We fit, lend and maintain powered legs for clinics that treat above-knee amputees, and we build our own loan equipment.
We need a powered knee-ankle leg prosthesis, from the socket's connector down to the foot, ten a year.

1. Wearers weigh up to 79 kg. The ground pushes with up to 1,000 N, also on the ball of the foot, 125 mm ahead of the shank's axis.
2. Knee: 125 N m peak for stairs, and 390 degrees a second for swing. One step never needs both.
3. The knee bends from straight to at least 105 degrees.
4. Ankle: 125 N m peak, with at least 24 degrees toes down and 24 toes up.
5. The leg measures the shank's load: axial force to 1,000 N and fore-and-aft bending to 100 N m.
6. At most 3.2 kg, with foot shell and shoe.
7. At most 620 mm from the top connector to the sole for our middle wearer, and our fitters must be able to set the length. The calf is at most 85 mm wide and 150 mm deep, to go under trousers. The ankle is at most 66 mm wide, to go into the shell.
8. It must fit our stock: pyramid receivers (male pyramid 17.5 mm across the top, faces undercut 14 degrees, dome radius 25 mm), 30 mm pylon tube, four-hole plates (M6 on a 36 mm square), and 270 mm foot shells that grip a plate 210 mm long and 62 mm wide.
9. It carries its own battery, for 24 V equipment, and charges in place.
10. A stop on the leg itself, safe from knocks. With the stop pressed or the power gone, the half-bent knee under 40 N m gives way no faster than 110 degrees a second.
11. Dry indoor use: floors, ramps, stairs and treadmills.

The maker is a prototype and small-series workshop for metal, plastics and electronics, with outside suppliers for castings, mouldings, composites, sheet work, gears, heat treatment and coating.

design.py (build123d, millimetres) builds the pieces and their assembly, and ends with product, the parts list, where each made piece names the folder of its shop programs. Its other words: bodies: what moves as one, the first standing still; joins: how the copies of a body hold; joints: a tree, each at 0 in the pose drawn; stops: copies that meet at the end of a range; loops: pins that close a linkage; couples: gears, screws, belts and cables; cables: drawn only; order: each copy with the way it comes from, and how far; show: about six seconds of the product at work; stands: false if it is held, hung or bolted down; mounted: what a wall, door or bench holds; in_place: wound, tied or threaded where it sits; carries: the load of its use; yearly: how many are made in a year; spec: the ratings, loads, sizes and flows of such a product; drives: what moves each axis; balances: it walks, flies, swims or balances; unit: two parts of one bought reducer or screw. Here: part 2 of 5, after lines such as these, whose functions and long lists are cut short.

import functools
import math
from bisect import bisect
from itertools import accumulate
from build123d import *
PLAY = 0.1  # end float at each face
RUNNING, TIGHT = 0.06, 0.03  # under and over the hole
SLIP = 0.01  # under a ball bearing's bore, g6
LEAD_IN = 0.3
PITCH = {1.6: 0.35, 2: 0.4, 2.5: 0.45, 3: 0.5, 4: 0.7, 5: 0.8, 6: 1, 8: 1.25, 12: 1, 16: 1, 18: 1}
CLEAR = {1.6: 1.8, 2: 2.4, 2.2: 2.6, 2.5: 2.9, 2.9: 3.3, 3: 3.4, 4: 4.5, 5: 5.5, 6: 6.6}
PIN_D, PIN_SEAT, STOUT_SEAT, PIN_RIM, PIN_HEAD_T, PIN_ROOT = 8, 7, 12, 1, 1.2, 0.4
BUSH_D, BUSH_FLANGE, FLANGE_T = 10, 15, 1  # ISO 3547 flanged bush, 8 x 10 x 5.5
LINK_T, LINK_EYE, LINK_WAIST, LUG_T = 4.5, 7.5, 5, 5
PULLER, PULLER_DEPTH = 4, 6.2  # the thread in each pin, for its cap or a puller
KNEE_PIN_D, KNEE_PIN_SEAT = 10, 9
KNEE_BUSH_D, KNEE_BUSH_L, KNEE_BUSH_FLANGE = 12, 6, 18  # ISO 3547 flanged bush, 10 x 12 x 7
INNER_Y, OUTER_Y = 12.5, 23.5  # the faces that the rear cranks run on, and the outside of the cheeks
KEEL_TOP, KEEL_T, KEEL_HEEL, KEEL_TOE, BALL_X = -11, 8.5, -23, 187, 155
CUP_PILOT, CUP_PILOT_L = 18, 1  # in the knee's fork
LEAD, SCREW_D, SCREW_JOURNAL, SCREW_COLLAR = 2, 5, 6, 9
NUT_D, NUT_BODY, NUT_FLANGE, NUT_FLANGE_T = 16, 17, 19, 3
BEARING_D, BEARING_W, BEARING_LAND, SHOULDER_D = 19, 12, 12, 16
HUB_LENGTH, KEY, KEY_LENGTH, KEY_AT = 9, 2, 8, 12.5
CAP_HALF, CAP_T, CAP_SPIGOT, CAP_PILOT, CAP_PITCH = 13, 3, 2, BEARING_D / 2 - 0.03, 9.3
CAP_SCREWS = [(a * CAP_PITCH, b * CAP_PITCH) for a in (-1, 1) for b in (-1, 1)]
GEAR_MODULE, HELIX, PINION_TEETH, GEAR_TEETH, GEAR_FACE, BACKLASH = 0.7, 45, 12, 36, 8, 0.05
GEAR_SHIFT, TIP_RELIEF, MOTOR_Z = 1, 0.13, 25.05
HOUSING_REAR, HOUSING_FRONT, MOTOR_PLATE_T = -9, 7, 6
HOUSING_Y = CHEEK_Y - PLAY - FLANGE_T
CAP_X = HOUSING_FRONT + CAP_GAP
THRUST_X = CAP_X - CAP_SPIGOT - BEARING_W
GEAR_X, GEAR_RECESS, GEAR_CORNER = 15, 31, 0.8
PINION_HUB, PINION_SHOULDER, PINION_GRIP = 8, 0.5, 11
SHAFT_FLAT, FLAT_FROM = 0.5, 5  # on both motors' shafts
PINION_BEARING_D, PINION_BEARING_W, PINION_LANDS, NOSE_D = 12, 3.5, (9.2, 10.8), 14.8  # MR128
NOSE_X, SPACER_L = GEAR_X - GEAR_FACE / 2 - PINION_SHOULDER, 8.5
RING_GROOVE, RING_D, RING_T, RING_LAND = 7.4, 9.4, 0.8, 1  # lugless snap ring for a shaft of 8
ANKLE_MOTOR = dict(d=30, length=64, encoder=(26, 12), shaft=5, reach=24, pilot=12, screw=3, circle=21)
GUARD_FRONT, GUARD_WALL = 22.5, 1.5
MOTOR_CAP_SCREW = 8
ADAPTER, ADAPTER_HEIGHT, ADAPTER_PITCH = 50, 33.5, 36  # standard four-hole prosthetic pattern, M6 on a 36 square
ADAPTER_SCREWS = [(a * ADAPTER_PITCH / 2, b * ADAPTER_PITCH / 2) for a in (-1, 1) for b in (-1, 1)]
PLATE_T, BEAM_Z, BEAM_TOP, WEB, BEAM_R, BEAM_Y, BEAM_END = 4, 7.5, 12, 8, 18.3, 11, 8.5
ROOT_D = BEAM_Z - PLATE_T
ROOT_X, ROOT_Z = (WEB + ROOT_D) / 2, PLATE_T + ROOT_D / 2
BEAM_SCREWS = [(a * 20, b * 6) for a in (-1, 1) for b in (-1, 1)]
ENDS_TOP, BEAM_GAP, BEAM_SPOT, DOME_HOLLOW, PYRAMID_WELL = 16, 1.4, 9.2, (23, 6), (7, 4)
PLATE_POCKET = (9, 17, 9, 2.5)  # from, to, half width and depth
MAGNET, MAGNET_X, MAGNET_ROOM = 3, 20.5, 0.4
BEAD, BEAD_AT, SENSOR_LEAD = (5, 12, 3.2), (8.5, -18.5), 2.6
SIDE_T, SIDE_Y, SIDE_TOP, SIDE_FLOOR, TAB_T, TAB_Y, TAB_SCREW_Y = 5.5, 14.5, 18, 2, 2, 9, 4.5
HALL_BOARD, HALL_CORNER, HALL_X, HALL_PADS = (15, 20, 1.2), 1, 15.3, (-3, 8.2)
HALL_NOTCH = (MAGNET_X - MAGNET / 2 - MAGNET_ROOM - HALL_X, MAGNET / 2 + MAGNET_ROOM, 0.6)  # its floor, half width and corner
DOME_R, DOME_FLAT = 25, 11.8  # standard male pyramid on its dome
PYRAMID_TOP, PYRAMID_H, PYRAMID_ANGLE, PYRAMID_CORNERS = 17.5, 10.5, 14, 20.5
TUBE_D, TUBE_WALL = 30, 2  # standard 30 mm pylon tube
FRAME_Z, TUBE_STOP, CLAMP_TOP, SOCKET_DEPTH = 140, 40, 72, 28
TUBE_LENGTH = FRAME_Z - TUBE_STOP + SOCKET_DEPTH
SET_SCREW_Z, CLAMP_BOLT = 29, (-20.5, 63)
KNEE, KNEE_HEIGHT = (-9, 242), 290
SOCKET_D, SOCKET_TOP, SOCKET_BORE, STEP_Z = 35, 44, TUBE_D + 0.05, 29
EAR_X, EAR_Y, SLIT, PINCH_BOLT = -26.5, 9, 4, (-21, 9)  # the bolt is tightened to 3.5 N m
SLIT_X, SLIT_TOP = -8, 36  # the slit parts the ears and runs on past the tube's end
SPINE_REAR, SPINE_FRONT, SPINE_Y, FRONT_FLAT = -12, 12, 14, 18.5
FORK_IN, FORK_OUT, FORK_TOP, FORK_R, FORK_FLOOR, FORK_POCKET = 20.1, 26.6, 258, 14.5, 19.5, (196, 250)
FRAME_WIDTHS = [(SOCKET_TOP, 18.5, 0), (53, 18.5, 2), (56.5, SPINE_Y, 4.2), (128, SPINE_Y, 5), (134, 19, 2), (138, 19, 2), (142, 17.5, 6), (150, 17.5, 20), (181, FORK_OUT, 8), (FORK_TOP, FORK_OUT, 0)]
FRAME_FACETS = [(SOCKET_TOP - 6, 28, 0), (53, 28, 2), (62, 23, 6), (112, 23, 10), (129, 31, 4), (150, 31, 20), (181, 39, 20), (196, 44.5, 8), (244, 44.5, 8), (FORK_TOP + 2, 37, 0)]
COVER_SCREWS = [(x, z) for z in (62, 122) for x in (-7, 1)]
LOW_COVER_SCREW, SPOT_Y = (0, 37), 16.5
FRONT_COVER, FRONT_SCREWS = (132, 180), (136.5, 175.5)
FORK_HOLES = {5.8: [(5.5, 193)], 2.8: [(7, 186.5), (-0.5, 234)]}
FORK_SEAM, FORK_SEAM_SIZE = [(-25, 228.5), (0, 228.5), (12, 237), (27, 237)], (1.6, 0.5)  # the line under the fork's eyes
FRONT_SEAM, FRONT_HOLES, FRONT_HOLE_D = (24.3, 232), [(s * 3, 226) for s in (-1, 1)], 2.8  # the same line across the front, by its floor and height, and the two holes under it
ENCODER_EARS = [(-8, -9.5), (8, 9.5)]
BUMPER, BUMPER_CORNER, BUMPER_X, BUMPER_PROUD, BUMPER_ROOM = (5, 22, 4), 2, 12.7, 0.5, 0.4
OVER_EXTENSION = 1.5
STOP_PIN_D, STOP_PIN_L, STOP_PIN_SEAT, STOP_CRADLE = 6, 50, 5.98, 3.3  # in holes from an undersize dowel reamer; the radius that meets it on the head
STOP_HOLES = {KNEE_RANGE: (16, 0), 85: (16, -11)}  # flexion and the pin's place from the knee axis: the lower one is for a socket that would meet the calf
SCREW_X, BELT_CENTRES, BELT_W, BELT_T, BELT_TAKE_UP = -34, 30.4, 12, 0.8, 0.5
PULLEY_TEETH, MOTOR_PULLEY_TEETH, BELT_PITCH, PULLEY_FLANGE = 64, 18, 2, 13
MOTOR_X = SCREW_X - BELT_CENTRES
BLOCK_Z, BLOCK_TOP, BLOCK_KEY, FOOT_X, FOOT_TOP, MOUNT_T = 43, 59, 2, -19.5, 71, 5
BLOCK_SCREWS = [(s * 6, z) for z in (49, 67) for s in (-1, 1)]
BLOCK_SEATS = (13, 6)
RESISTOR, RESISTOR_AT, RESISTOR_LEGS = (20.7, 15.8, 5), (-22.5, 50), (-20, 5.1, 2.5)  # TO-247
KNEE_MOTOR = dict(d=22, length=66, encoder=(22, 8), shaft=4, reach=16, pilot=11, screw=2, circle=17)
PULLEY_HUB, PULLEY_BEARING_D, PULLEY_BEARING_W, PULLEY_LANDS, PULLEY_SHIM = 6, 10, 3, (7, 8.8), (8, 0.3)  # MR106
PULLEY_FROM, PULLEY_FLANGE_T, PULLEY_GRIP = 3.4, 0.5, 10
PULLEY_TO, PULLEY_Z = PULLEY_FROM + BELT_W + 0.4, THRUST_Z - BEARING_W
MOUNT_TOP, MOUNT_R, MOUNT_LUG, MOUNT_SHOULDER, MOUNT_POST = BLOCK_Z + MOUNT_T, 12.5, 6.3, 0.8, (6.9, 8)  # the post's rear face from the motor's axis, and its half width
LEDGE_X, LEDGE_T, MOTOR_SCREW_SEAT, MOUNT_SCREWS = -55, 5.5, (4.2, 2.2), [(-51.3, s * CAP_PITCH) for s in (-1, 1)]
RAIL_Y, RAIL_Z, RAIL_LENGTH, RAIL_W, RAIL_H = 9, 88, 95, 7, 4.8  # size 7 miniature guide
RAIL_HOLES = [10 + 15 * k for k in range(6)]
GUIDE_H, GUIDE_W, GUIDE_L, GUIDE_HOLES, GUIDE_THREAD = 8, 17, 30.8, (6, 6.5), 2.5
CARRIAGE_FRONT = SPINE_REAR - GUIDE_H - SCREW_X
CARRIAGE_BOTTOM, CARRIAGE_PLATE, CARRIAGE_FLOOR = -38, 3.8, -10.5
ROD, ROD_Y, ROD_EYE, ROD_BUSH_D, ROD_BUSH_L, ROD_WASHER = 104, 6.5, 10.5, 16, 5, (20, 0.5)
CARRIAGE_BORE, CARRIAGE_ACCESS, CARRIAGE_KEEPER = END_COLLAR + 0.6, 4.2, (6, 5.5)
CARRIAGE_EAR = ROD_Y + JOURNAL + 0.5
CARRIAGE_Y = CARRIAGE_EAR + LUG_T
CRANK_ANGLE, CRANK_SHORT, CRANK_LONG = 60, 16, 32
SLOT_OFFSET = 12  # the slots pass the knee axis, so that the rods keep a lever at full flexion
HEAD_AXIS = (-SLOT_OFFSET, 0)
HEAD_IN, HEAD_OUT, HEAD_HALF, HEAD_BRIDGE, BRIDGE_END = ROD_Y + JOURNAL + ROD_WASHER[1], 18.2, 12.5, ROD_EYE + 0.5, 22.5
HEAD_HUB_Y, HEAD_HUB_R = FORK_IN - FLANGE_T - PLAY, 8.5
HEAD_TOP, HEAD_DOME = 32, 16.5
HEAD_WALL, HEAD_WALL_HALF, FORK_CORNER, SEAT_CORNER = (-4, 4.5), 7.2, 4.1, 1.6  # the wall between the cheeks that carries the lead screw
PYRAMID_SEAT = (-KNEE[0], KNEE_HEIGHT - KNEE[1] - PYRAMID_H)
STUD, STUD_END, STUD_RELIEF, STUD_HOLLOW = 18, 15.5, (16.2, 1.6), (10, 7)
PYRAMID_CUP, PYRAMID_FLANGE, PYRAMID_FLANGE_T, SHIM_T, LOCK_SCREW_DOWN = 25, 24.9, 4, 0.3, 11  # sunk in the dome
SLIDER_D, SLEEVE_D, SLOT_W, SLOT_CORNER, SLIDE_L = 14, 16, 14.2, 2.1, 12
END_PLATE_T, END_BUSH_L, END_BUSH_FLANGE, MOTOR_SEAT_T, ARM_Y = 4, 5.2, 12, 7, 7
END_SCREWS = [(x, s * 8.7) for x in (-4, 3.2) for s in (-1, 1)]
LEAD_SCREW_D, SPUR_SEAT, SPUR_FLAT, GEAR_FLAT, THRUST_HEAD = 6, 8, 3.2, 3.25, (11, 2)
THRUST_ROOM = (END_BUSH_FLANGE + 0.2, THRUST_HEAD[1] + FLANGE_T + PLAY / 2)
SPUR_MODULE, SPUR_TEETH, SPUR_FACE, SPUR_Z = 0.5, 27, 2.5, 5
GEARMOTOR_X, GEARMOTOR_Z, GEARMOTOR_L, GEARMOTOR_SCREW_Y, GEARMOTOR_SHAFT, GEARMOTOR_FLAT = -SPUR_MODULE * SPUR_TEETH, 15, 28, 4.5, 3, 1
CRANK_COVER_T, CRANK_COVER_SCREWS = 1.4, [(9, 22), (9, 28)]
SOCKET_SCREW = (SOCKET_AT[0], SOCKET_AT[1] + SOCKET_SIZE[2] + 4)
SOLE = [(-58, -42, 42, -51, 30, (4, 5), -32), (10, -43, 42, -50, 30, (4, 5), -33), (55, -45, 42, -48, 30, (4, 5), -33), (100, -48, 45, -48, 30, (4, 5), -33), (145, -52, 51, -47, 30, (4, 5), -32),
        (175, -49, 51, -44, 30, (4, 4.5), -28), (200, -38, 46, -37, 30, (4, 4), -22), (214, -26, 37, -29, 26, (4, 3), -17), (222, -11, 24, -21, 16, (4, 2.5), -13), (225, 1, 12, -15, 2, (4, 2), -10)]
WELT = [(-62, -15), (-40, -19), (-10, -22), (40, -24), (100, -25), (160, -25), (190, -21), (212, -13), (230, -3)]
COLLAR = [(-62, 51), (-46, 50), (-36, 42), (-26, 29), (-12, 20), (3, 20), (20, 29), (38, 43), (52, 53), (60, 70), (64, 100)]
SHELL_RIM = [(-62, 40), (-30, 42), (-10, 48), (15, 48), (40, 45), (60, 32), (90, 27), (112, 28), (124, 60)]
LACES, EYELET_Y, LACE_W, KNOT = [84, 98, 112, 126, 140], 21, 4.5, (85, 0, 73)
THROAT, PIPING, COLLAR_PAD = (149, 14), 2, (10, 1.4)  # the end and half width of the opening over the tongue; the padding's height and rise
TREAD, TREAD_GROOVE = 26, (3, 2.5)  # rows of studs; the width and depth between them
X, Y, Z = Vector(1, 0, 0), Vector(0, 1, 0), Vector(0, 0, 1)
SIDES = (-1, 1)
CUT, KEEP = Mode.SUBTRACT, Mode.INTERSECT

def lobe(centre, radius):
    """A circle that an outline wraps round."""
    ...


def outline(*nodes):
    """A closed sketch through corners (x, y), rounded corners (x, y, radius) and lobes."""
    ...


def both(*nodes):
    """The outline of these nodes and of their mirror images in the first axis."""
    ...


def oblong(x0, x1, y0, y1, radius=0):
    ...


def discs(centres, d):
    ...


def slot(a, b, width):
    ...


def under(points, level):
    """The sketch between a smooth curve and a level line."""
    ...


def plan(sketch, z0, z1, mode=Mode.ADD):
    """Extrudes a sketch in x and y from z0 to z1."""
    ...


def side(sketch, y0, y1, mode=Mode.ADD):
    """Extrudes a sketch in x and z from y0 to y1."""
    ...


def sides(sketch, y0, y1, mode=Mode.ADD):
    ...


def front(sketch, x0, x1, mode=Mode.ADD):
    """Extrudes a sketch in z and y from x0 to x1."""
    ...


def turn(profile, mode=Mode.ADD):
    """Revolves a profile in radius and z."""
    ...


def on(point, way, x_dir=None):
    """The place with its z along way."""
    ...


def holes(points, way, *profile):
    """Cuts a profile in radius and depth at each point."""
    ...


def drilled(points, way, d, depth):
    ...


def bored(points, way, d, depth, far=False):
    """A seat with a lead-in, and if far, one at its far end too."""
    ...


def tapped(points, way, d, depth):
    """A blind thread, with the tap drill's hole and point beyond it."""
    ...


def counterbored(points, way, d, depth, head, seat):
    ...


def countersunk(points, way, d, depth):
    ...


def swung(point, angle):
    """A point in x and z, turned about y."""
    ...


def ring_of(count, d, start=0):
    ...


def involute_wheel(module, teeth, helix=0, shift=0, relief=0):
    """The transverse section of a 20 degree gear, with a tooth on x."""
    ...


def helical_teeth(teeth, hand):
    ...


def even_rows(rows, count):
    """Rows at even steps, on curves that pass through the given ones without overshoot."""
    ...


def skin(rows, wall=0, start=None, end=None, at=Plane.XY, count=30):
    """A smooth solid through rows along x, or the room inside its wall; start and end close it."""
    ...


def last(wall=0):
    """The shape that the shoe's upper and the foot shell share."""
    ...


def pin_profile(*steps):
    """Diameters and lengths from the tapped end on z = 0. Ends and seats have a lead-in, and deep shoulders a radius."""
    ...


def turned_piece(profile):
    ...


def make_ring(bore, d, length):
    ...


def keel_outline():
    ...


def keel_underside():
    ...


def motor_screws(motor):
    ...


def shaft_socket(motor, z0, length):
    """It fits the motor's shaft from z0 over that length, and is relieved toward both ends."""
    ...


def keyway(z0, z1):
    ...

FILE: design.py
# ======== Ankle actuator

def make_actuator_housing():
    motor, plate = ANKLE_MOTOR, HOUSING_REAR + MOTOR_PLATE_T
    with BuildPart() as housing:
        front(both((-CAP_HALF, CAP_HALF, 4), (-7.5, CAP_HALF, 1.6), (-7.5, HOUSING_Y, 1), (7.5, HOUSING_Y, 1), (7.5, CAP_HALF, 1.6), (CAP_HALF, CAP_HALF)), HOUSING_REAR, HOUSING_FRONT)
        front(outline((CAP_HALF - 1, -CAP_HALF), (CAP_HALF, -CAP_HALF), lobe((MOTOR_Z, 0), motor["d"] / 2), (CAP_HALF, CAP_HALF), (CAP_HALF - 1, CAP_HALF)), HOUSING_REAR, plate)
        front(discs([(MOTOR_Z, 0)], NOSE_D), plate, NOSE_X)  # the pinion's two bearings take the teeth's thrust and side load off the motor
        side(outline((HOUSING_REAR, -CAP_HALF), (HOUSING_REAR + 2.5, -CAP_HALF), (HOUSING_REAR, 2.5 - CAP_HALF)), -CAP_HALF, CAP_HALF, CUT)  # clears the front axle
        bored([(HOUSING_FRONT, 0, 0)], -X, BEARING_D, HOUSING_FRONT - THRUST_X)
        drilled([(THRUST_X, 0, 0)], -X, SHOULDER_D, THRUST_X - HOUSING_REAR)
        tapped([(HOUSING_FRONT, y, z) for y, z in CAP_SCREWS], -X, 3, 7)
        bored([(NOSE_X, 0, MOTOR_Z)], -X, PINION_BEARING_D, NOSE_X - HOUSING_REAR, far=True)  # one bore for both bearings and the motor's pilot
        counterbored([(plate, y, MOTOR_Z + z) for z, y in motor_screws(motor)], -X, 3, MOTOR_PLATE_T, 6, 3.2)
        drilled([(plate, y, z) for y, z in GUARD_SCREWS], -X, 3, MOTOR_PLATE_T)
        for s in SIDES:
            bored([(0, s * HOUSING_Y, 0)], -s * Y, BUSH_D, LINK_T + 1)
    return housing.part


GUARD_SCREWS = [(y, MOTOR_Z + z) for z, y in ring_of(3, ANKLE_MOTOR["circle"], 60) if z > 0]
CARRIER_SOCKET = 4


def make_nut_carrier():
    """The sockets' walls carry the screw's force; their thin floors only stop the bushes and keep the thread whole."""
    with BuildPart() as carrier:
        front(both((-10, 5), (-6.8, INNER_Y, 1.5), (6.8, INNER_Y, 1.5), (9.6, 5)), -NUT_BODY / 2, NUT_BODY / 2)
        drilled([(-NUT_BODY / 2, 0, 0)], X, NUT_D, NUT_BODY)
        for s in SIDES:
            bored([(0, s * INNER_Y, 0)], -s * Y, BUSH_D, CARRIER_SOCKET)
    return carrier.part


GEAR_NOSE = THRUST_X + BEARING_W - GEAR_X
GEAR_SEAT = GEAR_NOSE + HUB_LENGTH


def make_gear():
    with BuildPart() as gear:
        helical_teeth(GEAR_TEETH, -1)
        turn([(0, GEAR_NOSE), (BEARING_LAND / 2, GEAR_NOSE), (BEARING_LAND / 2, -GEAR_FACE / 2, GEAR_CORNER), (BEARING_LAND, -GEAR_FACE / 2), (BEARING_LAND, 0), (0, 0)])
        turn([(0, GEAR_FACE / 2), (GEAR_RECESS / 2, GEAR_FACE / 2), (GEAR_RECESS / 2, GEAR_SEAT, GEAR_CORNER), (0, GEAR_SEAT)], CUT)
        bored([(0, 0, GEAR_NOSE)], Z, SCREW_JOURNAL + 0.02, HUB_LENGTH)
        keyway(GEAR_NOSE, GEAR_SEAT)
    return gear.part


PINION_SEAT = -GEAR_FACE / 2 - PINION_SHOULDER
PINION_GROOVE = PINION_SEAT - 2 * PINION_BEARING_W - SPACER_L - RING_T - PLAY
PINION_END = PINION_GROOVE - RING_LAND
GRIP_FROM = HOUSING_REAR + FLAT_FROM + 0.5 - GEAR_X
PINION_BORE = ANKLE_MOTOR["shaft"] + RUNNING
PINION_JOURNAL, PINION_FLAT = PINION_HUB - SLIP, PINION_BORE / 2 - SHAFT_FLAT
SPACER = [(PINION_LANDS[1] / 2, 0), (PINION_BEARING_D / 2 - 0.15, 0), ((PINION_BEARING_D + TIGHT) / 2, 0.5), ((PINION_BEARING_D + TIGHT) / 2, SPACER_L), (PINION_LANDS[1] / 2, SPACER_L)]


def make_pinion():
    """Its hub runs in two ball bearings, between its shoulder and a snap ring. The motor's shaft slides into it, greased, and gives it torque alone by its flat."""
    with BuildPart() as pinion:
        helical_teeth(PINION_TEETH, 1)
        hub, land, groove, flank = PINION_JOURNAL / 2, PINION_LANDS[0] / 2, RING_GROOVE / 2, PINION_GROOVE + RING_T + PLAY
        turn([(0, PINION_END), (hub - LEAD_IN, PINION_END), (hub, PINION_END + LEAD_IN), (hub, PINION_GROOVE), (groove, PINION_GROOVE), (groove, flank), (hub, flank), (hub, PINION_SEAT), (land, PINION_SEAT), (land, 0), (0, 0)])
        shaft_socket(ANKLE_MOTOR, GRIP_FROM, PINION_GRIP)
    return pinion.part


def make_bearing_spacer():
    """Pressed into the housing's bore, it is the shoulder of both the pinion's bearings."""
    return turned_piece(SPACER)


def make_snap_ring():
    with BuildPart() as ring:
        add(make_ring(RING_GROOVE, RING_D, RING_T))
        plan(outline((0, 0), (RING_D, -2), (RING_D, 2)), 0, RING_T, CUT)
    return ring.part


def guard_hood(inset):
    """The space round both gears, less inset."""
    rear, r, ahead = HOUSING_REAR + MOTOR_PLATE_T, ANKLE_MOTOR["d"] / 2 - inset, GUARD_FRONT - inset
    with BuildPart() as hood:
        front(discs([(MOTOR_Z, 0)], 2 * r), rear + inset, ahead)
        front(outline(lobe((0, 0), 22.5 - inset), lobe((MOTOR_Z, 0), r - 0.1)), CAP_X + CAP_T - inset, ahead)
        side(outline((-9, 45), (-9, 23 - inset), (CAP_X + CAP_T - inset, 23 - inset), (CAP_X + CAP_T - inset, -9 - inset), (ahead, -9 - inset), (ahead, MOTOR_Z + r, 9 - inset), (5, MOTOR_Z + r), (5, 45)), -25, 25, KEEP)
    return hood.part


def make_gear_guard():
    rear = HOUSING_REAR + MOTOR_PLATE_T
    with BuildPart() as guard:
        add(guard_hood(0))
        add(guard_hood(GUARD_WALL), mode=CUT)
        drilled([(rear, 0, MOTOR_Z)], X, NOSE_D + 0.6, GUARD_WALL)
        drilled([(rear, y, z) for y, z in GUARD_SCREWS], X, CLEAR[3], GUARD_WALL)
        drilled([(rear + GUARD_WALL, y, z) for y, z in GUARD_SCREWS], X, 6, GUARD_FRONT - rear)
        side(oblong(12.5, 19, 9, 26, 2.5), -25, 25, CUT)
    return guard.part


MOTOR_END = -ANKLE_MOTOR["length"] - ANKLE_MOTOR["encoder"][1]


def make_motor_cap():
    """It covers the encoder and its plugs, and leads the wires up; z = 0 is the motor's face."""
    r = ANKLE_MOTOR["d"] / 2
    with BuildPart() as cap:
        plan(oblong(-r, r, -r, r, 7), MOTOR_END - 14, MOTOR_END + 7)
        plan(oblong(10, 29, -9, 9, 2), MOTOR_END - 14, MOTOR_END - 6)
        drilled([(0, 0, MOTOR_END)], Z, ANKLE_MOTOR["encoder"][0] + 0.6, 7)
        plan(oblong(-12, 12, -4.8, 4.8, 1), MOTOR_END - 12.5, MOTOR_END, CUT)
        plan(oblong(0, 30, -7.5, 7.5), MOTOR_END - 12.5, MOTOR_END - 7.5, CUT)
        counterbored([(0, s * MOTOR_CAP_SCREW, MOTOR_END - 14) for s in SIDES], Z, 2, 14, 4.4, 12)
    return cap.part


# ======== Sensing adapter and tube

def beam_outline():
    """A cross that leaves the four screws free: the beams along x, the web along y."""
    end, notch = ADAPTER / 2, ADAPTER_PITCH / 2 - BEAM_Y
    return both((end, BEAM_Y), (BEAM_Y, BEAM_Y, notch), (BEAM_Y, end, 4), (-BEAM_Y, end, 4), (-BEAM_Y, BEAM_Y, notch), (-end, BEAM_Y))


def top_outline():
    """A disc with a tongue at each end."""
    end, neck = ADAPTER / 2, math.sqrt(BEAM_R ** 2 - BEAM_Y ** 2) + 1.5
    return outline((end, -BEAM_Y), (end, BEAM_Y), (neck, BEAM_Y, 2.5), lobe((0, 0), BEAM_R), (-neck, BEAM_Y, 2.5), (-end, BEAM_Y), (-end, -BEAM_Y), (-neck, -BEAM_Y, 2.5), lobe((0, 0), BEAM_R), (neck, -BEAM_Y, 2.5))


def pyramid(z):
    """The standard male pyramid, standing on z."""
    neck = PYRAMID_TOP / 2 - PYRAMID_H * math.tan(math.radians(PYRAMID_ANGLE))
    wedge = outline((-neck, z), (neck, z), (PYRAMID_TOP / 2, z + PYRAMID_H), (-PYRAMID_TOP / 2, z + PYRAMID_H))
    with BuildPart() as top:
        plan(discs([(0, 0)], PYRAMID_CORNERS), z, z + PYRAMID_H)
        side(wedge, -15, 15, KEEP)
        extrude(Plane.YZ * wedge, 15, both=True, mode=KEEP)
    return top.part


DOME_RISE = math.sqrt(DOME_R ** 2 - DOME_FLAT ** 2)


def dome(radius, z0, top):
    """The seat under a pyramid: a ball with a flat top, on a rim of that radius."""
    with BuildPart() as seat:
        plan(discs([(0, 0)], 2 * radius), z0, top)
        with Locations((0, 0, top - DOME_RISE)):
            Sphere(DOME_R, mode=KEEP)
    return seat.part


def make_adapter_bottom():
    half, (x0, x1, wide, deep) = ADAPTER / 2, PLATE_POCKET
    with BuildPart() as bottom:
        plan(oblong(-half, half, -half, half, 6), 0, PLATE_T)
        plan(beam_outline(), PLATE_T, BEAM_TOP)
        for s in SIDES:
            side(slot((s * ROOT_X, ROOT_Z), (s * 30, ROOT_Z), ROOT_D), -half, half, CUT)
            side(oblong(s * (half - TAB_T), s * 30, 0, PLATE_T), -TAB_Y - 1.6, TAB_Y + 1.6, CUT)
            plan(oblong(s * x0, s * x1, -wide, wide, 2.6), 0, deep, CUT)
            tapped([(s * (half - TAB_T), b * TAB_SCREW_Y, PLATE_T / 2) for b in SIDES], -s * X, 2, 3.7)
        countersunk([(x, y, PLATE_T) for x, y in ADAPTER_SCREWS], -Z, 6, PLATE_T)
        drilled([(x, y, BEAM_TOP) for x, y in BEAM_SCREWS], -Z, 4, BEAM_TOP - BEAM_Z)
        drilled([(0, s * 21.5, BEAM_TOP) for s in SIDES], -Z, 2, 3)
    return bottom.part


def make_adapter_top():
    seat, inner = ADAPTER_HEIGHT - PYRAMID_H, ADAPTER / 2 - BEAM_END
    with BuildPart() as top:
        plan(top_outline(), BEAM_TOP, ENDS_TOP)
        add(dome(BEAM_R, ENDS_TOP, seat))
        add(pyramid(seat))
        side(oblong(-inner, inner, BEAM_TOP - 1, BEAM_TOP + BEAM_GAP), -20, 20, CUT)  # it bears on the beams' ends alone
        drilled([(0, 0, BEAM_TOP)], Z, *DOME_HOLLOW)  # room for the inertial unit
        drilled([(x, y, ENDS_TOP) for x, y in BEAM_SCREWS], Z, BEAM_SPOT, PYRAMID_H)
        countersunk([(x, y, ENDS_TOP) for x, y in BEAM_SCREWS], -Z, 4, ENDS_TOP - BEAM_TOP)
        drilled([(0, 0, ADAPTER_HEIGHT)], -Z, *PYRAMID_WELL)
    return top.part


def make_side_element():
    """A frame round the beam's end that shields its magnet and board, low enough for the clamp to tilt 7 degrees; its outer face is x = 0."""
    window = BEAM_Y + 1.2
    with BuildPart() as frame:
        front(oblong(PLATE_T, SIDE_TOP, -SIDE_Y, SIDE_Y, 1), -SIDE_T, 0)
        front(oblong(0.2, PLATE_T + 1, -TAB_Y, TAB_Y, 1), -TAB_T, 0)
        front(oblong(PLATE_T + SIDE_FLOOR, ENDS_TOP + 0.4, -window, window, 1.6), -SIDE_T, 0, CUT)
        front(oblong(0, BEAM_TOP, -window, window), -SIDE_T, -TAB_T, CUT)
        drilled([(0, s * TAB_SCREW_Y, PLATE_T / 2) for s in SIDES], -X, CLEAR[2], TAB_T)
    return frame.part


def make_beam_magnet():
    """It hangs under z = 0, with a pole toward each Hall sensor."""
    with BuildPart() as magnet:
        plan(oblong(-MAGNET / 2, MAGNET / 2, -MAGNET / 2, MAGNET / 2), -MAGNET, 0)
    return magnet.part


def make_hall_board():
    (length, width, thickness), (floor, half, corner) = HALL_BOARD, HALL_NOTCH
    with BuildPart() as board:
        plan(oblong(-length / 2, length / 2, -width / 2, width / 2, HALL_CORNER), 0, thickness)
        plan(oblong(floor, length, -half, half, corner), 0, thickness, CUT)
    return board.part


def make_lead_bead():
    """Silicone round the sensor lead, where it passes under the beam."""
    wide, long, high = BEAD
    with BuildPart() as bead:
        plan(oblong(-wide / 2, wide / 2, -long / 2, long / 2, 0.8), 0, high)
        drilled([(0, -long / 2, high / 2)], Y, SENSOR_LEAD, long)
    return bead.part


def make_inertial_unit():
    with BuildPart() as unit:
        plan(oblong(-4.5, 4.5, -5, 5, 1), 0, 1)
        plan(oblong(-2, 2, -2, 2), 1, 2)
    return unit.part


def set_screw_places(reach=0):
    """On the pyramid's four faces, pointing away from them."""
    half = PYRAMID_TOP / 2 - (ADAPTER_HEIGHT - SET_SCREW_Z) * math.tan(math.radians(PYRAMID_ANGLE))
    return [Rot(0, 0, a) * Pos(half, 0, SET_SCREW_Z) * Rot(0, 90 + PYRAMID_ANGLE, 0) * Pos(0, 0, reach) for a in range(0, 360, 90)]


def make_tube_clamp():
    x, z = CLAMP_BOLT
    with BuildPart() as clamp:
        turn([(12.5, 20.5), (17.5, 20.5), (19, 22), (19, 33), (16.5, 38), (17.5, 43), (17.5, CLAMP_TOP - 1), (16.5, CLAMP_TOP), (TUBE_D / 2 + 0.5, CLAMP_TOP), (TUBE_D / 2, CLAMP_TOP - 0.5), (TUBE_D / 2, TUBE_STOP),
              (12.5, TUBE_STOP), (12.5, 38), (14, 35), (14, 31), (12.5, 24)])
        side(outline((-15.5, z - 8), lobe(CLAMP_BOLT, 5), (-15.5, z + 8)), -8, 8)
        with Locations((0, 0, ADAPTER_HEIGHT - PYRAMID_H - DOME_RISE)):
            Sphere(DOME_R, mode=CUT)
        with Locations(*set_screw_places(8)):
            Cylinder(4, 16, mode=CUT)
        plan(oblong(-30, 0, -0.8, 0.8), TUBE_STOP + 6, CLAMP_TOP, CUT)
        counterbored([(x, -20, z)], Y, 5, 20, 9, 12)
        drilled([(x, 0, z)], Y, 5, 20)
    return clamp.part


def make_tube():
    with BuildPart() as tube:
        plan(discs([(0, 0)], TUBE_D), 0, TUBE_LENGTH)
        drilled([(0, 0, 0)], Z, TUBE_D - 2 * TUBE_WALL, TUBE_LENGTH)
    return tube.part


# ======== Foot shell and shoe

def make_foot_shell():
    with BuildPart() as room:
        add(last(5))
        plan(oblong(-70, 240, -60, 60), KEEL_TOP - KEEL_T, 130, KEEP)
        for x0, x1 in ((-70, KEEL_HEEL + 6), (KEEL_TOE - 22, 240)):  # the lips that grip the keel
            plan(oblong(x0, x1, -60, 60), KEEL_TOP - KEEL_T, KEEL_TOP + 4, CUT)
        plan(keel_outline(), KEEL_TOP - KEEL_T, KEEL_TOP)
        side(outline((-70, -30), (-70, keel_underside()[0][1]), *keel_underside(), (240, keel_underside()[-1][1]), (240, -30)), -60, 60, CUT)
    with BuildPart() as shell:
        add(last(2.3))
        add(room.part, mode=CUT)
        side(under(WELT, -70), -60, 60, CUT)
        side(under(SHELL_RIM, 130), -60, 60, CUT)
    return shell.part


def make_shoe_sole():
    with BuildPart() as sole:
        add(skin(SOLE, start=(40, "dome")))
        side(under(WELT, 40), -60, 60, CUT)
        for x, _, _, bottom, *_ in even_rows(SOLE, TREAD)[2:-4]:
            side(oblong(x, x + TREAD_GROOVE[0], -60, bottom + TREAD_GROOVE[1]), -60, 60, CUT)
    return sole.part


def make_shoe_upper():
    with BuildPart() as lacing:
        plan(both((COLLAR[-1][0] + 3, THROAT[1]), (*THROAT, 7)), 0, 110)
        plan(both((0, THROAT[1] - PIPING), (THROAT[0] - PIPING, THROAT[1] - PIPING, 7 - PIPING)), 0, 110, CUT)
        for x, following in zip(LACES, LACES[1:]):
            for s in SIDES:
                plan(slot((x, s * 16), (following, -s * 16), LACE_W), 0, 110)
        add(last(-1.8), mode=KEEP)
    with BuildPart() as padding:
        side(under([(x, z - COLLAR_PAD[0]) for x, z in COLLAR[:-1]], 80), -60, 60)
        add(last(-COLLAR_PAD[1]), mode=KEEP)
    with BuildPart() as bow:  # one loop and one loose end
        side(outline((-2, 0), lobe((25, 0), 9)), -LACE_W / 2, LACE_W / 2)
        side(outline((3, 0), lobe((25, 0), 7.3)), -LACE_W / 2, LACE_W / 2, CUT)
        side(slot((0, 0), (28, -22), 2), -LACE_W / 2, LACE_W / 2)
    with BuildPart() as upper:
        add(last())
        add(lacing.part)
        add(padding.part)
        with Locations(*[Pos(KNOT) * Pos(0, s * 3.5) * Rot(0, 0, s * 40) * Rot(0, -15, 0) for s in SIDES]):
            add(bow.part)
        side(discs([KNOT[::2]], 9), -6, 6)
        add(last(2), mode=CUT)
        plan(discs([(x, s * EYELET_Y) for x in LACES for s in SIDES], 4), 0, 100, CUT)
        side(under(WELT, -70), -60, 60, CUT)
        side(under(COLLAR, 130), -60, 60, CUT)
        side(outline((-53.5, 33), (-53.5, 48), lobe((-63, 56), 5)), -6, 6)  # the heel loop
        side(outline((-57.5, 46), lobe((-63, 56), 3)), -6, 6, CUT)
    return upper.part


# ======== Knee frame and drive

def frame_width(grow=0):
    return both(*[(z, y + grow, r) for z, y, r in FRAME_WIDTHS])


def facet(s):
    """What is cut from one front corner of the frame."""
    plane = Plane((0, 0, 0), x_dir=(1, s, 0), z_dir=(s, -1, 0))
    (low, _, _), (high, _, _) = FRAME_FACETS[0], FRAME_FACETS[-1]
    extrude(plane * outline(*[(k / math.sqrt(2), z, r) for z, k, r in FRAME_FACETS], (50, high), (50, low)), 40, both=True, mode=CUT)

def make_knee_frame():
    (kx, kz), r = KNEE, SOCKET_D / 2
    with BuildPart() as frame:
        side(outline((SPINE_REAR, SOCKET_TOP), (FRONT_FLAT, SOCKET_TOP), (FRONT_FLAT, 53, 2), (SPINE_FRONT, 60, 4.5), (SPINE_FRONT, 112, 10), (FRONT_FLAT, 129, 4), (FRONT_FLAT, 182, 6), (24, 194, 8), (25, 242, 10), (17, FORK_TOP),
                     (kx + 8, FORK_TOP, 10), lobe(KNEE, FORK_R), (-22, 228, 6), (SPINE_REAR, 206, 10)), -FORK_OUT, FORK_OUT)
        front(frame_width(), -30, 30, KEEP)
        for s in SIDES:
            facet(s)
        # socket for the standard 30 mm tube, with its pinch clamp
        plan(outline(lobe((0, 0), r), (-16.5, EAR_Y, 5.5), (EAR_X, EAR_Y, 2), (EAR_X, -EAR_Y, 2), (-16.5, -EAR_Y, 5.5)), 0, SOCKET_TOP)
        side(oblong(-30, SPINE_REAR, STEP_Z, SOCKET_TOP), -r, r, CUT)
        bored([(0, 0, 0)], Z, SOCKET_BORE, SOCKET_DEPTH)
        drilled([(0, 0, SOCKET_DEPTH)], Z, 18, 12)
        front(slot((-5, 0), (SLIT_TOP, 0), SLIT + 0.2), EAR_X, SLIT_X, CUT)
        counterbored([(PINCH_BOLT[0], -r, PINCH_BOLT[1])], Y, 5, r, 9, r - EAR_Y + 0.5)
        drilled([(PINCH_BOLT[0], 0, PINCH_BOLT[1])], Y, 5, r)
        # key way of the drive block, channel between the rails, and the fork
        front(oblong(BLOCK_Z, FOOT_TOP, -20, 20), SPINE_REAR, SPINE_REAR + BLOCK_KEY, CUT)
        front(slot((FOOT_TOP + 9, 0), (190, 0), 10), SPINE_REAR, 8.5, CUT)
        front(oblong(181, 275, -FORK_IN, FORK_IN, 5.5), -30, 8.5, CUT)
        front(oblong(*FORK_POCKET, -FORK_IN, FORK_IN, 5.2), 0, FORK_FLOOR, CUT)
        for z0, z1 in ((203, 221), (236, 247)):
            front(oblong(z0, z1, -11, 11, 4.5), 15, 30, CUT)
        sides(slot((7, 209), (7, 215), 12), FORK_IN, FORK_OUT, CUT)
        sides(slot((9, 155), (9, 173), 4.4), 15.5, FORK_OUT, CUT)
        sides(oblong(-4, 7, 72, 113, 4.5), 8, SPINE_Y, CUT)
        for a, b in zip(FORK_SEAM, FORK_SEAM[1:]):
            sides(slot(a, b, FORK_SEAM_SIZE[0]), FORK_OUT - FORK_SEAM_SIZE[1], FORK_OUT, CUT)
        front(slot((FRONT_SEAM[1], -FORK_OUT), (FRONT_SEAM[1], FORK_OUT), FORK_SEAM_SIZE[0]), FRONT_SEAM[0], 30, CUT)
        drilled([(FORK_FLOOR, y, z) for y, z in FRONT_HOLES], X, FRONT_HOLE_D, 10)
        plan(Pos(BUMPER_X, 0) * bumper_outline(BUMPER_ROOM), BUMPER_Z, FORK_TOP, CUT)
        drilled([(kx, -FORK_OUT, kz)], Y, CUP_PILOT, CUP_PILOT_L + PLAY)
        for s, bush, face in zip(SIDES, (KNEE_BUSH_D, BUSH_D), (FORK_OUT - CUP_PILOT_L - PLAY, FORK_OUT)):
            bored([(kx, s * face, kz)], -s * Y, bush, face - FORK_IN)
            bored([(kx + x, s * FORK_OUT, kz + z) for x, z in STOP_HOLES.values()], -s * Y, STOP_PIN_SEAT, FORK_OUT - FORK_IN)
            for d, points in FORK_HOLES.items():
                drilled([(x, s * FORK_OUT, z) for x, z in points], -s * Y, d, FORK_OUT - FORK_IN + LEAD_IN)
            tapped([(x, s * SPINE_Y, z) for x, z in COVER_SCREWS[:2]], -s * Y, 3, 6)
            drilled([(x, s * SPINE_Y, z) for x, z in COVER_SCREWS[2:]], -s * Y, 3, 9)
            drilled([(LOW_COVER_SCREW[0], s * SPOT_Y, LOW_COVER_SCREW[1])], s * Y, 8, 5)
            drilled([(LOW_COVER_SCREW[0], s * SPOT_Y, LOW_COVER_SCREW[1])], -s * Y, 3, 9)
            tapped([(SPINE_REAR, s * RAIL_Y, RAIL_Z + z) for z in RAIL_HOLES], X, 2, 5)
        drilled([(kx + x, -FORK_OUT, kz + z) for x, z in ENCODER_EARS], Y, 2, FORK_OUT - FORK_IN)
        tapped([(SOCKET_SCREW[0], SPINE_Y, SOCKET_SCREW[1])], -Y, 2.5, 5)
        for (y, z), seat in zip(BLOCK_SCREWS, BLOCK_SEAT_X):
            counterbored([(20, y, z)], -X, 5, 32, 9, 20 - seat)
        drilled([(FRONT_FLAT, 0, z) for z in FRONT_SCREWS], -X, 2.5, 10)
    return frame.part


BLOCK_SEAT_X = [seat for seat in BLOCK_SEATS for _ in SIDES]
BUMPER_Z = FORK_TOP + BUMPER_PROUD - BUMPER[2]


def bumper_outline(room=0):
    x, y = BUMPER[0] / 2 + room, BUMPER[1] / 2 + room
    return oblong(-x, x, -y, y, BUMPER_CORNER + room)


def make_bumper():
    with BuildPart() as bumper:
        plan(bumper_outline(), 0, BUMPER[2])
    return bumper.part


def take_up(centre, d):
    """A hole drawn out along the belt, so that the motor can tighten it."""
    return slot((centre[0] - BELT_TAKE_UP, centre[1]), (centre[0] + BELT_TAKE_UP, centre[1]), d)


def make_drive_block():
    seat, rear, ledge = SPINE_REAR + BLOCK_KEY, SCREW_X - CAP_HALF, MOUNT_TOP + LEDGE_T
    with BuildPart() as block:
        plan(oblong(rear, seat, -CAP_HALF, CAP_HALF), BLOCK_Z, BLOCK_TOP)
        plan(oblong(FOOT_X, seat, -CAP_HALF, CAP_HALF), BLOCK_TOP, FOOT_TOP - 0.05)
        plan(oblong(LEDGE_X, rear, -CAP_HALF, CAP_HALF), MOUNT_TOP, ledge)
        for centre, d in [((MOTOR_X, 0), KNEE_MOTOR["d"] + 1), *[(screw, CLEAR[3]) for screw in MOUNT_SCREWS]]:
            plan(take_up(centre, d), MOUNT_TOP, ledge, CUT)
        bored([(SCREW_X, 0, BLOCK_TOP)], -Z, BEARING_D, BLOCK_TOP - PULLEY_Z)
        drilled([(SCREW_X, 0, BLOCK_Z)], Z, SHOULDER_D, 5)
        tapped([(SCREW_X + x, y, BLOCK_TOP) for x, y in CAP_SCREWS], -Z, 3, 5.5)
        tapped([(seat, y, z) for y, z in BLOCK_SCREWS[:2]], -X, 5, 8.5)
        tapped([(RESISTOR_AT[0], -CAP_HALF, RESISTOR_AT[1])], Y, 3, 6)
        drilled([(seat, y, z) for y, z in BLOCK_SCREWS[2:]], -X, 5, seat - FOOT_X)
    return block.part


PULLEY_FACES = (PULLEY_Z - PULLEY_TO - PULLEY_FLANGE_T, PULLEY_Z - PULLEY_FROM + PULLEY_FLANGE_T)
LOWER_BEARING, UPPER_BEARING = PULLEY_FACES[0] - PULLEY_SHIM[1] - PULLEY_BEARING_W, PULLEY_FACES[1] + PULLEY_SHIM[1]
MOUNT_FOOT, LUG_TOP = LOWER_BEARING - MOUNT_SHOULDER, LOWER_BEARING + PULLEY_BEARING_W - PLAY
KNEE_MOTOR_SCREWS = [(MOTOR_X - x, y) for x, y in motor_screws(KNEE_MOTOR)]


def make_motor_mount():
    """It holds a ball bearing on each side of the motor's pulley, by a post inside the belt's loop, and slides under the block's ledge to tighten the belt."""
    axis, post, half, ahead = (MOTOR_X, 0), MOTOR_X + MOUNT_POST[0], MOUNT_POST[1], SCREW_X - CAP_HALF - BELT_TAKE_UP - LEAD_IN
    with BuildPart() as mount:
        plan(outline(lobe(axis, MOUNT_LUG), (post, -MOUNT_LUG), (post, MOUNT_LUG)), MOUNT_FOOT, LUG_TOP)
        plan(oblong(post, ahead, -half, half), MOUNT_FOOT, BLOCK_Z)
        drilled([(SCREW_X, 0, MOUNT_FOOT)], Z, 2 * (pulley_radius(PULLEY_TEETH) + BELT_TAKE_UP + 0.5), BLOCK_Z - MOUNT_FOOT)
        plan(outline(lobe(axis, MOUNT_R), (ahead, -CAP_HALF), (ahead, CAP_HALF)), BLOCK_Z, MOUNT_TOP)
        for d, floor in ((KNEE_MOTOR["pilot"], UPPER_BEARING + PULLEY_BEARING_W), (PULLEY_BEARING_D, LOWER_BEARING), (PULLEY_LANDS[1], MOUNT_FOOT)):
            drilled([(*axis, MOUNT_TOP)], -Z, d, MOUNT_TOP - floor)
        bored([(*axis, MOUNT_TOP)], -Z, KNEE_MOTOR["pilot"], 1)
        counterbored([(x, y, MOUNT_FOOT) for x, y in KNEE_MOTOR_SCREWS], Z, 2, MOUNT_TOP - MOUNT_FOOT, MOTOR_SCREW_SEAT[0], BLOCK_Z + MOTOR_SCREW_SEAT[1] - MOUNT_FOOT)
        drilled([(x, y, BLOCK_Z) for x, y in MOUNT_SCREWS], Z, 3, MOUNT_T)
    return mount.part


SHAFT_L = UPPER_BEARING + PULLEY_BEARING_W - LOWER_BEARING
SHAFT_BORE, SHAFT_JOURNAL = KNEE_MOTOR["shaft"] + RUNNING, PULLEY_BEARING_W + PULLEY_SHIM[1] + 0.2
SHAFT_GRIP = MOUNT_TOP - FLAT_FROM - 0.5 - PULLEY_GRIP - LOWER_BEARING
PULLEY_SHAFT = pin_profile((PULLEY_HUB - SLIP, SHAFT_JOURNAL), (PULLEY_HUB + 0.02, SHAFT_L - 2 * SHAFT_JOURNAL), (PULLEY_HUB - SLIP, SHAFT_JOURNAL))


def make_pulley_shaft():
    """Pressed into the pulley, it takes the belt's pull to the mount's bearings. The motor's shaft slides into it, greased, and gives it torque alone by its flat."""
    with BuildPart() as shaft:
        turn(PULLEY_SHAFT)
        shaft_socket(KNEE_MOTOR, SHAFT_GRIP, PULLEY_GRIP)
    return shaft.part


def pulley_radius(teeth):
    return teeth * BELT_PITCH / math.tau - 0.25


def pulley_rim(teeth, z0, z1):
    plan(discs([(0, 0)], 2 * pulley_radius(teeth)), z0, z1)
    plan(discs(ring_of(teeth, 2 * pulley_radius(teeth) - 0.3), 1.1), z0, z1, CUT)


def make_pulley():
    """Its nose bears on the thrust bearing at z = 0."""
    with BuildPart() as pulley:
        pulley_rim(PULLEY_TEETH, PULLEY_FROM, PULLEY_TO)
        plan(discs([(0, 0)], BEARING_LAND), 0, PULLEY_FROM)
        drilled([(0, 0, HUB_LENGTH)], Z, 34, PULLEY_TO)
        drilled([(0, 0, 0)], Z, SCREW_JOURNAL + 0.02, HUB_LENGTH)
        keyway(0, HUB_LENGTH)
    return pulley.part


def make_motor_pulley():
    with BuildPart() as pulley:
        pulley_rim(MOTOR_PULLEY_TEETH, PULLEY_FROM, PULLEY_TO)
        plan(discs([(0, 0)], PULLEY_FLANGE), PULLEY_FROM - PULLEY_FLANGE_T, PULLEY_FROM)
        plan(discs([(0, 0)], PULLEY_FLANGE), PULLEY_TO, PULLEY_TO + PULLEY_FLANGE_T)
        drilled([(0, 0, 0)], Z, PULLEY_HUB, 20)
    return pulley.part


def make_belt():
    loop = lambda t: outline(lobe((0, 0), pulley_radius(PULLEY_TEETH) + t), lobe((-BELT_CENTRES, 0), pulley_radius(MOTOR_PULLEY_TEETH) + t))
    with BuildPart() as belt:
        plan(loop(BELT_T), -BELT_W / 2, BELT_W / 2)
        plan(loop(0), -BELT_W / 2, BELT_W / 2, CUT)
    return belt.part


def make_brake_resistor():
    """Its heat plate lies on z = 0, round its screw."""
    (length, width, height), (x, y, z) = RESISTOR, RESISTOR_LEGS
    with BuildPart() as resistor:
        plan(oblong(5.3 - length, 5.3, -width / 2, width / 2, 0.5), 0, height)
        drilled([(0, 0, 0)], Z, 3.6, height)
        front(discs([(z, s * y) for s in SIDES], 1.4), x, 5.3 - length)
    return resistor.part


def rail_section(play=0):
    half = RAIL_W / 2 + play
    return both((0, half), (-2.6, half), (-3.2, half - 0.6), (-3.8, half), (-RAIL_H - play, half))


def make_rail():
    with BuildPart() as rail:
        plan(rail_section(), 0, RAIL_LENGTH)
        counterbored([(-RAIL_H, 0, z) for z in RAIL_HOLES], X, 2, RAIL_H, 4.2, 2.3)
    return rail.part


GUIDE_SCREWS = [(a * GUIDE_HOLES[0], b * GUIDE_HOLES[1]) for a in SIDES for b in SIDES]


def make_guide_block():
    with BuildPart() as block:
        plan(oblong(-GUIDE_H, -1.5, -GUIDE_W / 2, GUIDE_W / 2, 0.4), -GUIDE_L / 2, GUIDE_L / 2)
        plan(rail_section(0.02), -GUIDE_L, GUIDE_L, CUT)
        drilled([(-GUIDE_H, y, z) for y, z in GUIDE_SCREWS], X, 2, GUIDE_THREAD)
    return block.part


CARRIAGE_SCREWS = [(s * (RAIL_Y - GUIDE_HOLES[0]), b * GUIDE_HOLES[1]) for s in SIDES for b in SIDES]


def make_carriage():
    """The rods' pins lie on y, level with the guide blocks, and the screw on z."""
    plate = CARRIAGE_FRONT - CARRIAGE_PLATE
    with BuildPart() as carriage:
        side(outline((11, CARRIAGE_BOTTOM), (CARRIAGE_FRONT, -15), (CARRIAGE_FRONT, 10), (4, 10), lobe((0, 0), 8), (-11, -12), (-11, CARRIAGE_BOTTOM)), -CARRIAGE_Y, CARRIAGE_Y)
        sides(oblong(-20, 20, -50, -15), 11, CARRIAGE_Y, CUT)
        for s in SIDES:  # a fork for each rod
            front(oblong(CARRIAGE_FLOOR, 20, s * ROD_Y, s * CARRIAGE_EAR, 2.1), -20, plate, CUT)
            bored([(0, s * CARRIAGE_Y, 0)], -s * Y, PIN_D, LUG_T)
            drilled([(CARRIAGE_KEEPER[0], s * CARRIAGE_Y, CARRIAGE_KEEPER[1])], -s * Y, PULLER, LUG_T)
        drilled([(0, -ROD_Y, 0)], Y, PIN_SEAT, 2 * ROD_Y)
        holes([(0, 0, CARRIAGE_BOTTOM)], Z, (NUT_D / 2, 0), (NUT_D / 2, NUT_BODY + 1.5), (NUT_D / 2 - 0.5, NUT_BODY + 1.5), (NUT_D / 2 - 0.5, NUT_BODY + 5), (CARRIAGE_BORE / 2, NUT_BODY + 5), (CARRIAGE_BORE / 2, 50))
        counterbored([(-20, y, z) for y, z in CARRIAGE_SCREWS], X, 2, 20 + CARRIAGE_FRONT, CARRIAGE_ACCESS, 20 + plate)
    return carriage.part


def make_rod():
    """Its large eye lets the slider through."""
    with BuildPart() as rod:
        plan(outline(lobe((0, 0), LINK_EYE), (8, -LINK_WAIST, 3.5), (ROD - 13, -LINK_WAIST, 6), lobe((ROD, 0), ROD_EYE), (ROD - 13, LINK_WAIST, 6), (8, LINK_WAIST, 3.5)), 0, LINK_T)
        for x, d in ((0, BUSH_D), (ROD, ROD_BUSH_D)):
            bored([(x, 0, 0)], Z, d, LINK_T, far=True)
    return rod.part


# ======== Knee head and its adjuster

def level(x, z, *rest):
    """A point given upright from the knee axis, in the head's axes."""
    across, along = swung((x, z), CRANK_ANGLE)
    return (across - SLOT_OFFSET, along, *rest)


PYRAMID_PLACE = Pos(-SLOT_OFFSET, 0, 0) * Rot(0, CRANK_ANGLE, 0) * Pos(PYRAMID_SEAT[0], 0, PYRAMID_SEAT[1])
HEAD_SCREWS = [level(*p) for p in CRANK_COVER_SCREWS]
PYRAMID_FLOOR, HEAD_NOSE = PYRAMID_FLANGE_T + SHIM_T, HEAD_DOME + 0.5
LOCK_SCREW = PYRAMID_PLACE * on((HEAD_NOSE, 0, -LOCK_SCREW_DOWN), X)


def on_level(x, height, *rest):
    """The point at that x of the head which lies so high above the knee axis."""
    angle = math.radians(CRANK_ANGLE)
    return (x, (height - (x + SLOT_OFFSET) * math.sin(angle)) / math.cos(angle), *rest)


def head_outline(grow=0):
    nose = PYRAMID_SEAT[0] + HEAD_NOSE
    landing = lambda x, *rest: level(*swung((x, FORK_TOP - KNEE[1]), -OVER_EXTENSION), *rest)
    inner, outer = [level(*swung(hole, flexion)) for flexion, hole in STOP_HOLES.items()]
    seat = lambda x, z: lobe((x, z + STOP_PIN_D / 2 - STOP_CRADLE), -STOP_CRADLE)
    tail, half, ridge = outer[0] - 3 - grow, HEAD_HALF + grow, ((inner[0] + outer[0]) / 2, 2.75)
    return outline(lobe(HEAD_AXIS, HEAD_HALF), landing(14, 3.1), landing(nose), level(nose, HEAD_TOP), on_level(half, HEAD_TOP, 3.5), lobe((0, CRANK_LONG), half), (tail, 9, 4), (tail, 2.2, 0.6), seat(*outer), ridge, seat(*inner))


def make_knee_head():
    """Its nose ends extension on the bumper and then on the frame, and its two tails end flexion on the stop pin.

    Behind the dome it is open between the cheeks, so that a key reaches the rear set screw of the socket's receiver.
    """
    rim, (fore, aft), cup, core = HEAD_TOP - PYRAMID_SEAT[1], HEAD_WALL, PYRAMID_CUP / 2, (STUD - PITCH[STUD]) / 2
    with BuildPart() as head:
        side(head_outline(), -HEAD_OUT, HEAD_OUT)
        sides(discs([HEAD_AXIS], 2 * HEAD_HUB_R), HEAD_OUT, HEAD_HUB_Y)
        side(outline(on_level(0, HEAD_TOP), on_level(20, HEAD_TOP), (20, 50)), -HEAD_IN, HEAD_IN, CUT)
        add(PYRAMID_PLACE * dome(HEAD_DOME, rim, 0))
        side(oblong(-40, 20, BRIDGE_END, 50), -HEAD_IN, HEAD_IN, CUT)
        side(oblong(-40, -HEAD_WALL_HALF, fore, aft), -HEAD_IN, HEAD_IN, CUT)
        for face, end, floor, corner in ((fore, -30, HEAD_WALL_HALF, SEAT_CORNER), (aft, 60, HEAD_BRIDGE, FORK_CORNER)):
            plan(oblong(-40, floor, -HEAD_IN, HEAD_IN, corner), face, end, CUT)
            front(oblong(face, end, -HEAD_IN, HEAD_IN, FORK_CORNER), -40, floor, CUT)
        side(oblong(-SLOT_W / 2, SLOT_W / 2, CRANK_SHORT - SLIDE_L / 2, CRANK_LONG + SLIDE_L / 2, SLOT_CORNER), -25, 25, CUT)
        holes([PYRAMID_PLACE.position], level_way(-Z), (cup, 0), (cup, PYRAMID_FLOOR), (STUD / 2, PYRAMID_FLOOR), (STUD / 2, STUD_END + 0.5), (core, STUD_END + 0.5), (core, STUD_END + 2))
        drilled([LOCK_SCREW.position], level_way(-X), 5, HEAD_NOSE)
        drilled([(0, 0, fore)], Z, *THRUST_ROOM)
        bored([(0, 0, fore + THRUST_ROOM[1])], Z, BUSH_D, aft - fore - THRUST_ROOM[1])
        drilled([(x, y, fore) for x, y in END_SCREWS], Z, 3, aft - fore)
        for s in SIDES:
            bored([(-SLOT_OFFSET, s * HEAD_HUB_Y, 0)], -s * Y, KNEE_PIN_SEAT, HEAD_HUB_Y - HEAD_IN)
            tapped([(x, s * HEAD_OUT, z) for x, z in HEAD_SCREWS], -s * Y, 2.5, 5.5)
    return head.part


def level_way(way):
    return way.rotate(Axis.Y, CRANK_ANGLE)


PYRAMID_STUD = [(0, 0), (DOME_FLAT, 0), (PYRAMID_FLANGE / 2, -0.5), (PYRAMID_FLANGE / 2, -PYRAMID_FLANGE_T), (STUD_RELIEF[0] / 2, -PYRAMID_FLANGE_T, STUD_RELIEF[1] / 2), (STUD_RELIEF[0] / 2, -PYRAMID_FLANGE_T - STUD_RELIEF[1], STUD_RELIEF[1] / 2),
                (STUD / 2, -PYRAMID_FLANGE_T - STUD_RELIEF[1]), (STUD / 2, 0.7 - STUD_END), (STUD / 2 - 0.7, -STUD_END), (0, -STUD_END)]


def make_knee_pyramid():
    """Its stud, at 80 N m, pulls its flange onto the head with 30 kN, and the flange stays shut up to 140 N m of bending.

    The shim under it is lapped until the faces come square at that torque; a set screw then jams the thread.
    """
    r, deep = STUD_HOLLOW[0] / 2, STUD_HOLLOW[1]
    with BuildPart() as top:
        add(pyramid(0))
        turn(PYRAMID_STUD)
        holes([(0, 0, -STUD_END)], Z, (r, 0), (r, deep), (0, deep + r * math.tan(math.radians(20))))
    return top.part


MOTOR_SEAT_Z, PLATE_FACE = GEARMOTOR_Z - MOTOR_SEAT_T, HEAD_WALL[0] - END_PLATE_T


def make_end_plate():
    """It takes the lead screw's thrust, and its arm reaches round the knee pin to carry the gearmotor."""
    fore, back, inner, seat = HEAD_WALL[0], -SLOT_OFFSET - HEAD_HALF, GEARMOTOR_X - 8, GEARMOTOR_X + 5
    with BuildPart() as plate:
        plan(both((-9, HEAD_IN - PLAY), (HEAD_WALL_HALF, HEAD_IN - PLAY, SEAT_CORNER + 0.4)), PLATE_FACE, fore)
        side(outline((-9, PLATE_FACE), (-21, PLATE_FACE, 2), (back, -1, 2), (back, GEARMOTOR_Z, 3), (seat, GEARMOTOR_Z), (seat, MOTOR_SEAT_Z), (inner, MOTOR_SEAT_Z, 1.6), (inner, -1, 2), (-19, fore - 1, 2), (-9, fore - 1)), -ARM_Y, ARM_Y)
        drilled([(GEARMOTOR_X, 0, GEARMOTOR_Z)], -Z, 4.1, MOTOR_SEAT_T)
        counterbored([(GEARMOTOR_X, s * GEARMOTOR_SCREW_Y, PLATE_FACE) for s in SIDES], Z, 1.6, GEARMOTOR_Z - PLATE_FACE, 3.3, GEARMOTOR_Z - PLATE_FACE - 3)
        countersunk([(x, y, PLATE_FACE) for x, y in END_SCREWS], Z, 3, END_PLATE_T)
    return plate.part


SLIDER_END = HEAD_OUT - 0.2
SLIDER_HALF = [((SLIDER_D - RUNNING) / 2, HEAD_IN - LEAD_IN), ((SLIDER_D - RUNNING) / 2 - LEAD_IN, HEAD_IN), ((PIN_D + TIGHT) / 2, HEAD_IN), ((PIN_D + TIGHT) / 2, SLIDER_END - 0.5), (PIN_D / 2 - 0.3, SLIDER_END), (0, SLIDER_END)]
SLEEVE_HALF = HEAD_IN - ROD_WASHER[1] - ROD_BUSH_L - 2 * PLAY


def make_slider():
    """The rods' upper pin, along z, and the lead screw's nut in one. Its thread is greased, and only turned unloaded."""
    with BuildPart() as slider:
        turn([*SLIDER_HALF, *[(r, -z) for r, z in reversed(SLIDER_HALF)]])
        drilled([(-SLIDER_D / 2, 0, 0)], X, LEAD_SCREW_D, SLIDER_D)
    return slider.part


def make_slider_sleeve():
    """It keeps the rods apart."""
    with BuildPart() as sleeve:
        plan(discs([(0, 0)], SLEEVE_D), -SLEEVE_HALF, SLEEVE_HALF)
        drilled([(0, 0, -SLEEVE_HALF)], Z, SLIDER_D, 2 * SLEEVE_HALF)
        drilled([(-SLEEVE_D / 2, 0, 0)], X, CLEAR[LEAD_SCREW_D], SLEEVE_D)
    return sleeve.part


def make_slide_block():
    half, wide = SLIDE_L / 2, SLOT_W / 2 - 0.03
    with BuildPart() as block:
        plan(oblong(-half, half, -wide, wide, SLOT_CORNER + 0.2), 0, SLIDER_END - HEAD_IN)
        bored([(0, 0, 0)], Z, PIN_D, SLIDER_END - HEAD_IN)
    return block.part


COLLAR_TOP, SPUR_TOP = HEAD_WALL[0] + THRUST_HEAD[1], SPUR_Z + SPUR_FACE
RUN_OUT, LEAD_SCREW_TIP = SPUR_TOP + 1.4, CRANK_LONG + 4
LEAD_SCREW = [(0, LEAD_SCREW_TIP), (LEAD_SCREW_D / 2 - 0.7, LEAD_SCREW_TIP), (LEAD_SCREW_D / 2, LEAD_SCREW_TIP - 0.7), (LEAD_SCREW_D / 2, SPUR_TOP), ((SPUR_SEAT - RUNNING) / 2, SPUR_TOP),
              ((SPUR_SEAT - RUNNING) / 2, COLLAR_TOP), (THRUST_HEAD[0] / 2, COLLAR_TOP), (THRUST_HEAD[0] / 2, HEAD_WALL[0]), (0, HEAD_WALL[0])]
END_BUSH = [(SPUR_SEAT / 2, END_BUSH_L), (BUSH_D / 2 - LEAD_IN, END_BUSH_L), ((BUSH_D + TIGHT) / 2, END_BUSH_L - 0.5), ((BUSH_D + TIGHT) / 2, 0), (END_BUSH_FLANGE / 2, 0), (END_BUSH_FLANGE / 2, -FLANGE_T), (SPUR_SEAT / 2, -FLANGE_T)]


def make_end_bush():
    return turned_piece(END_BUSH)


def make_lead_screw():
    """A bent knee presses its head on the end plate. The thread runs out, without a groove."""
    with BuildPart() as screw:
        turn(LEAD_SCREW)
        plan(oblong(SPUR_FLAT, 5, -4, 4), SPUR_Z, SPUR_TOP, CUT)
    return screw.part


def spur_gear(shaft, flat):
    with BuildPart() as gear:
        plan(involute_wheel(SPUR_MODULE, SPUR_TEETH), 0, SPUR_FACE)
        drilled([(0, 0, 0)], Z, shaft, SPUR_FACE)
        plan(oblong(flat, shaft / 2 + 0.5, -3, 3), 0, SPUR_FACE)
    return gear.part


def make_lead_screw_gear():
    return spur_gear(SPUR_SEAT, GEAR_FLAT)


def make_gearmotor_gear():
    return spur_gear(GEARMOTOR_SHAFT, GEARMOTOR_FLAT)


def make_gearmotor():
    with BuildPart() as case:
        plan(oblong(-5, 5, -6, 6, 0.5), -9, 0)
        plan(oblong(-5, 5, -6, 6, 3.5), -24, -9)
        plan(oblong(-5, 5, -6, 6, 1), -GEARMOTOR_L, -24)
        plan(discs([(0, 0)], 4), 0, 0.7)
        drilled([(0, 0, 0.7)], -Z, GEARMOTOR_SHAFT, 6.75)
        drilled([(0, s * GEARMOTOR_SCREW_Y, 0) for s in SIDES], -Z, 1.6, 2.6)
    return case.part


def make_gearmotor_shaft():
    r = GEARMOTOR_SHAFT / 2 - 0.02
    with BuildPart() as shaft:
        turn([(0, -6), (r, -6), (r, 9.7), (r - 0.3, 10), (0, 10)])
        plan(oblong(GEARMOTOR_FLAT - 0.02, 2, -2, 2), 2, 10, CUT)
    return shaft.part
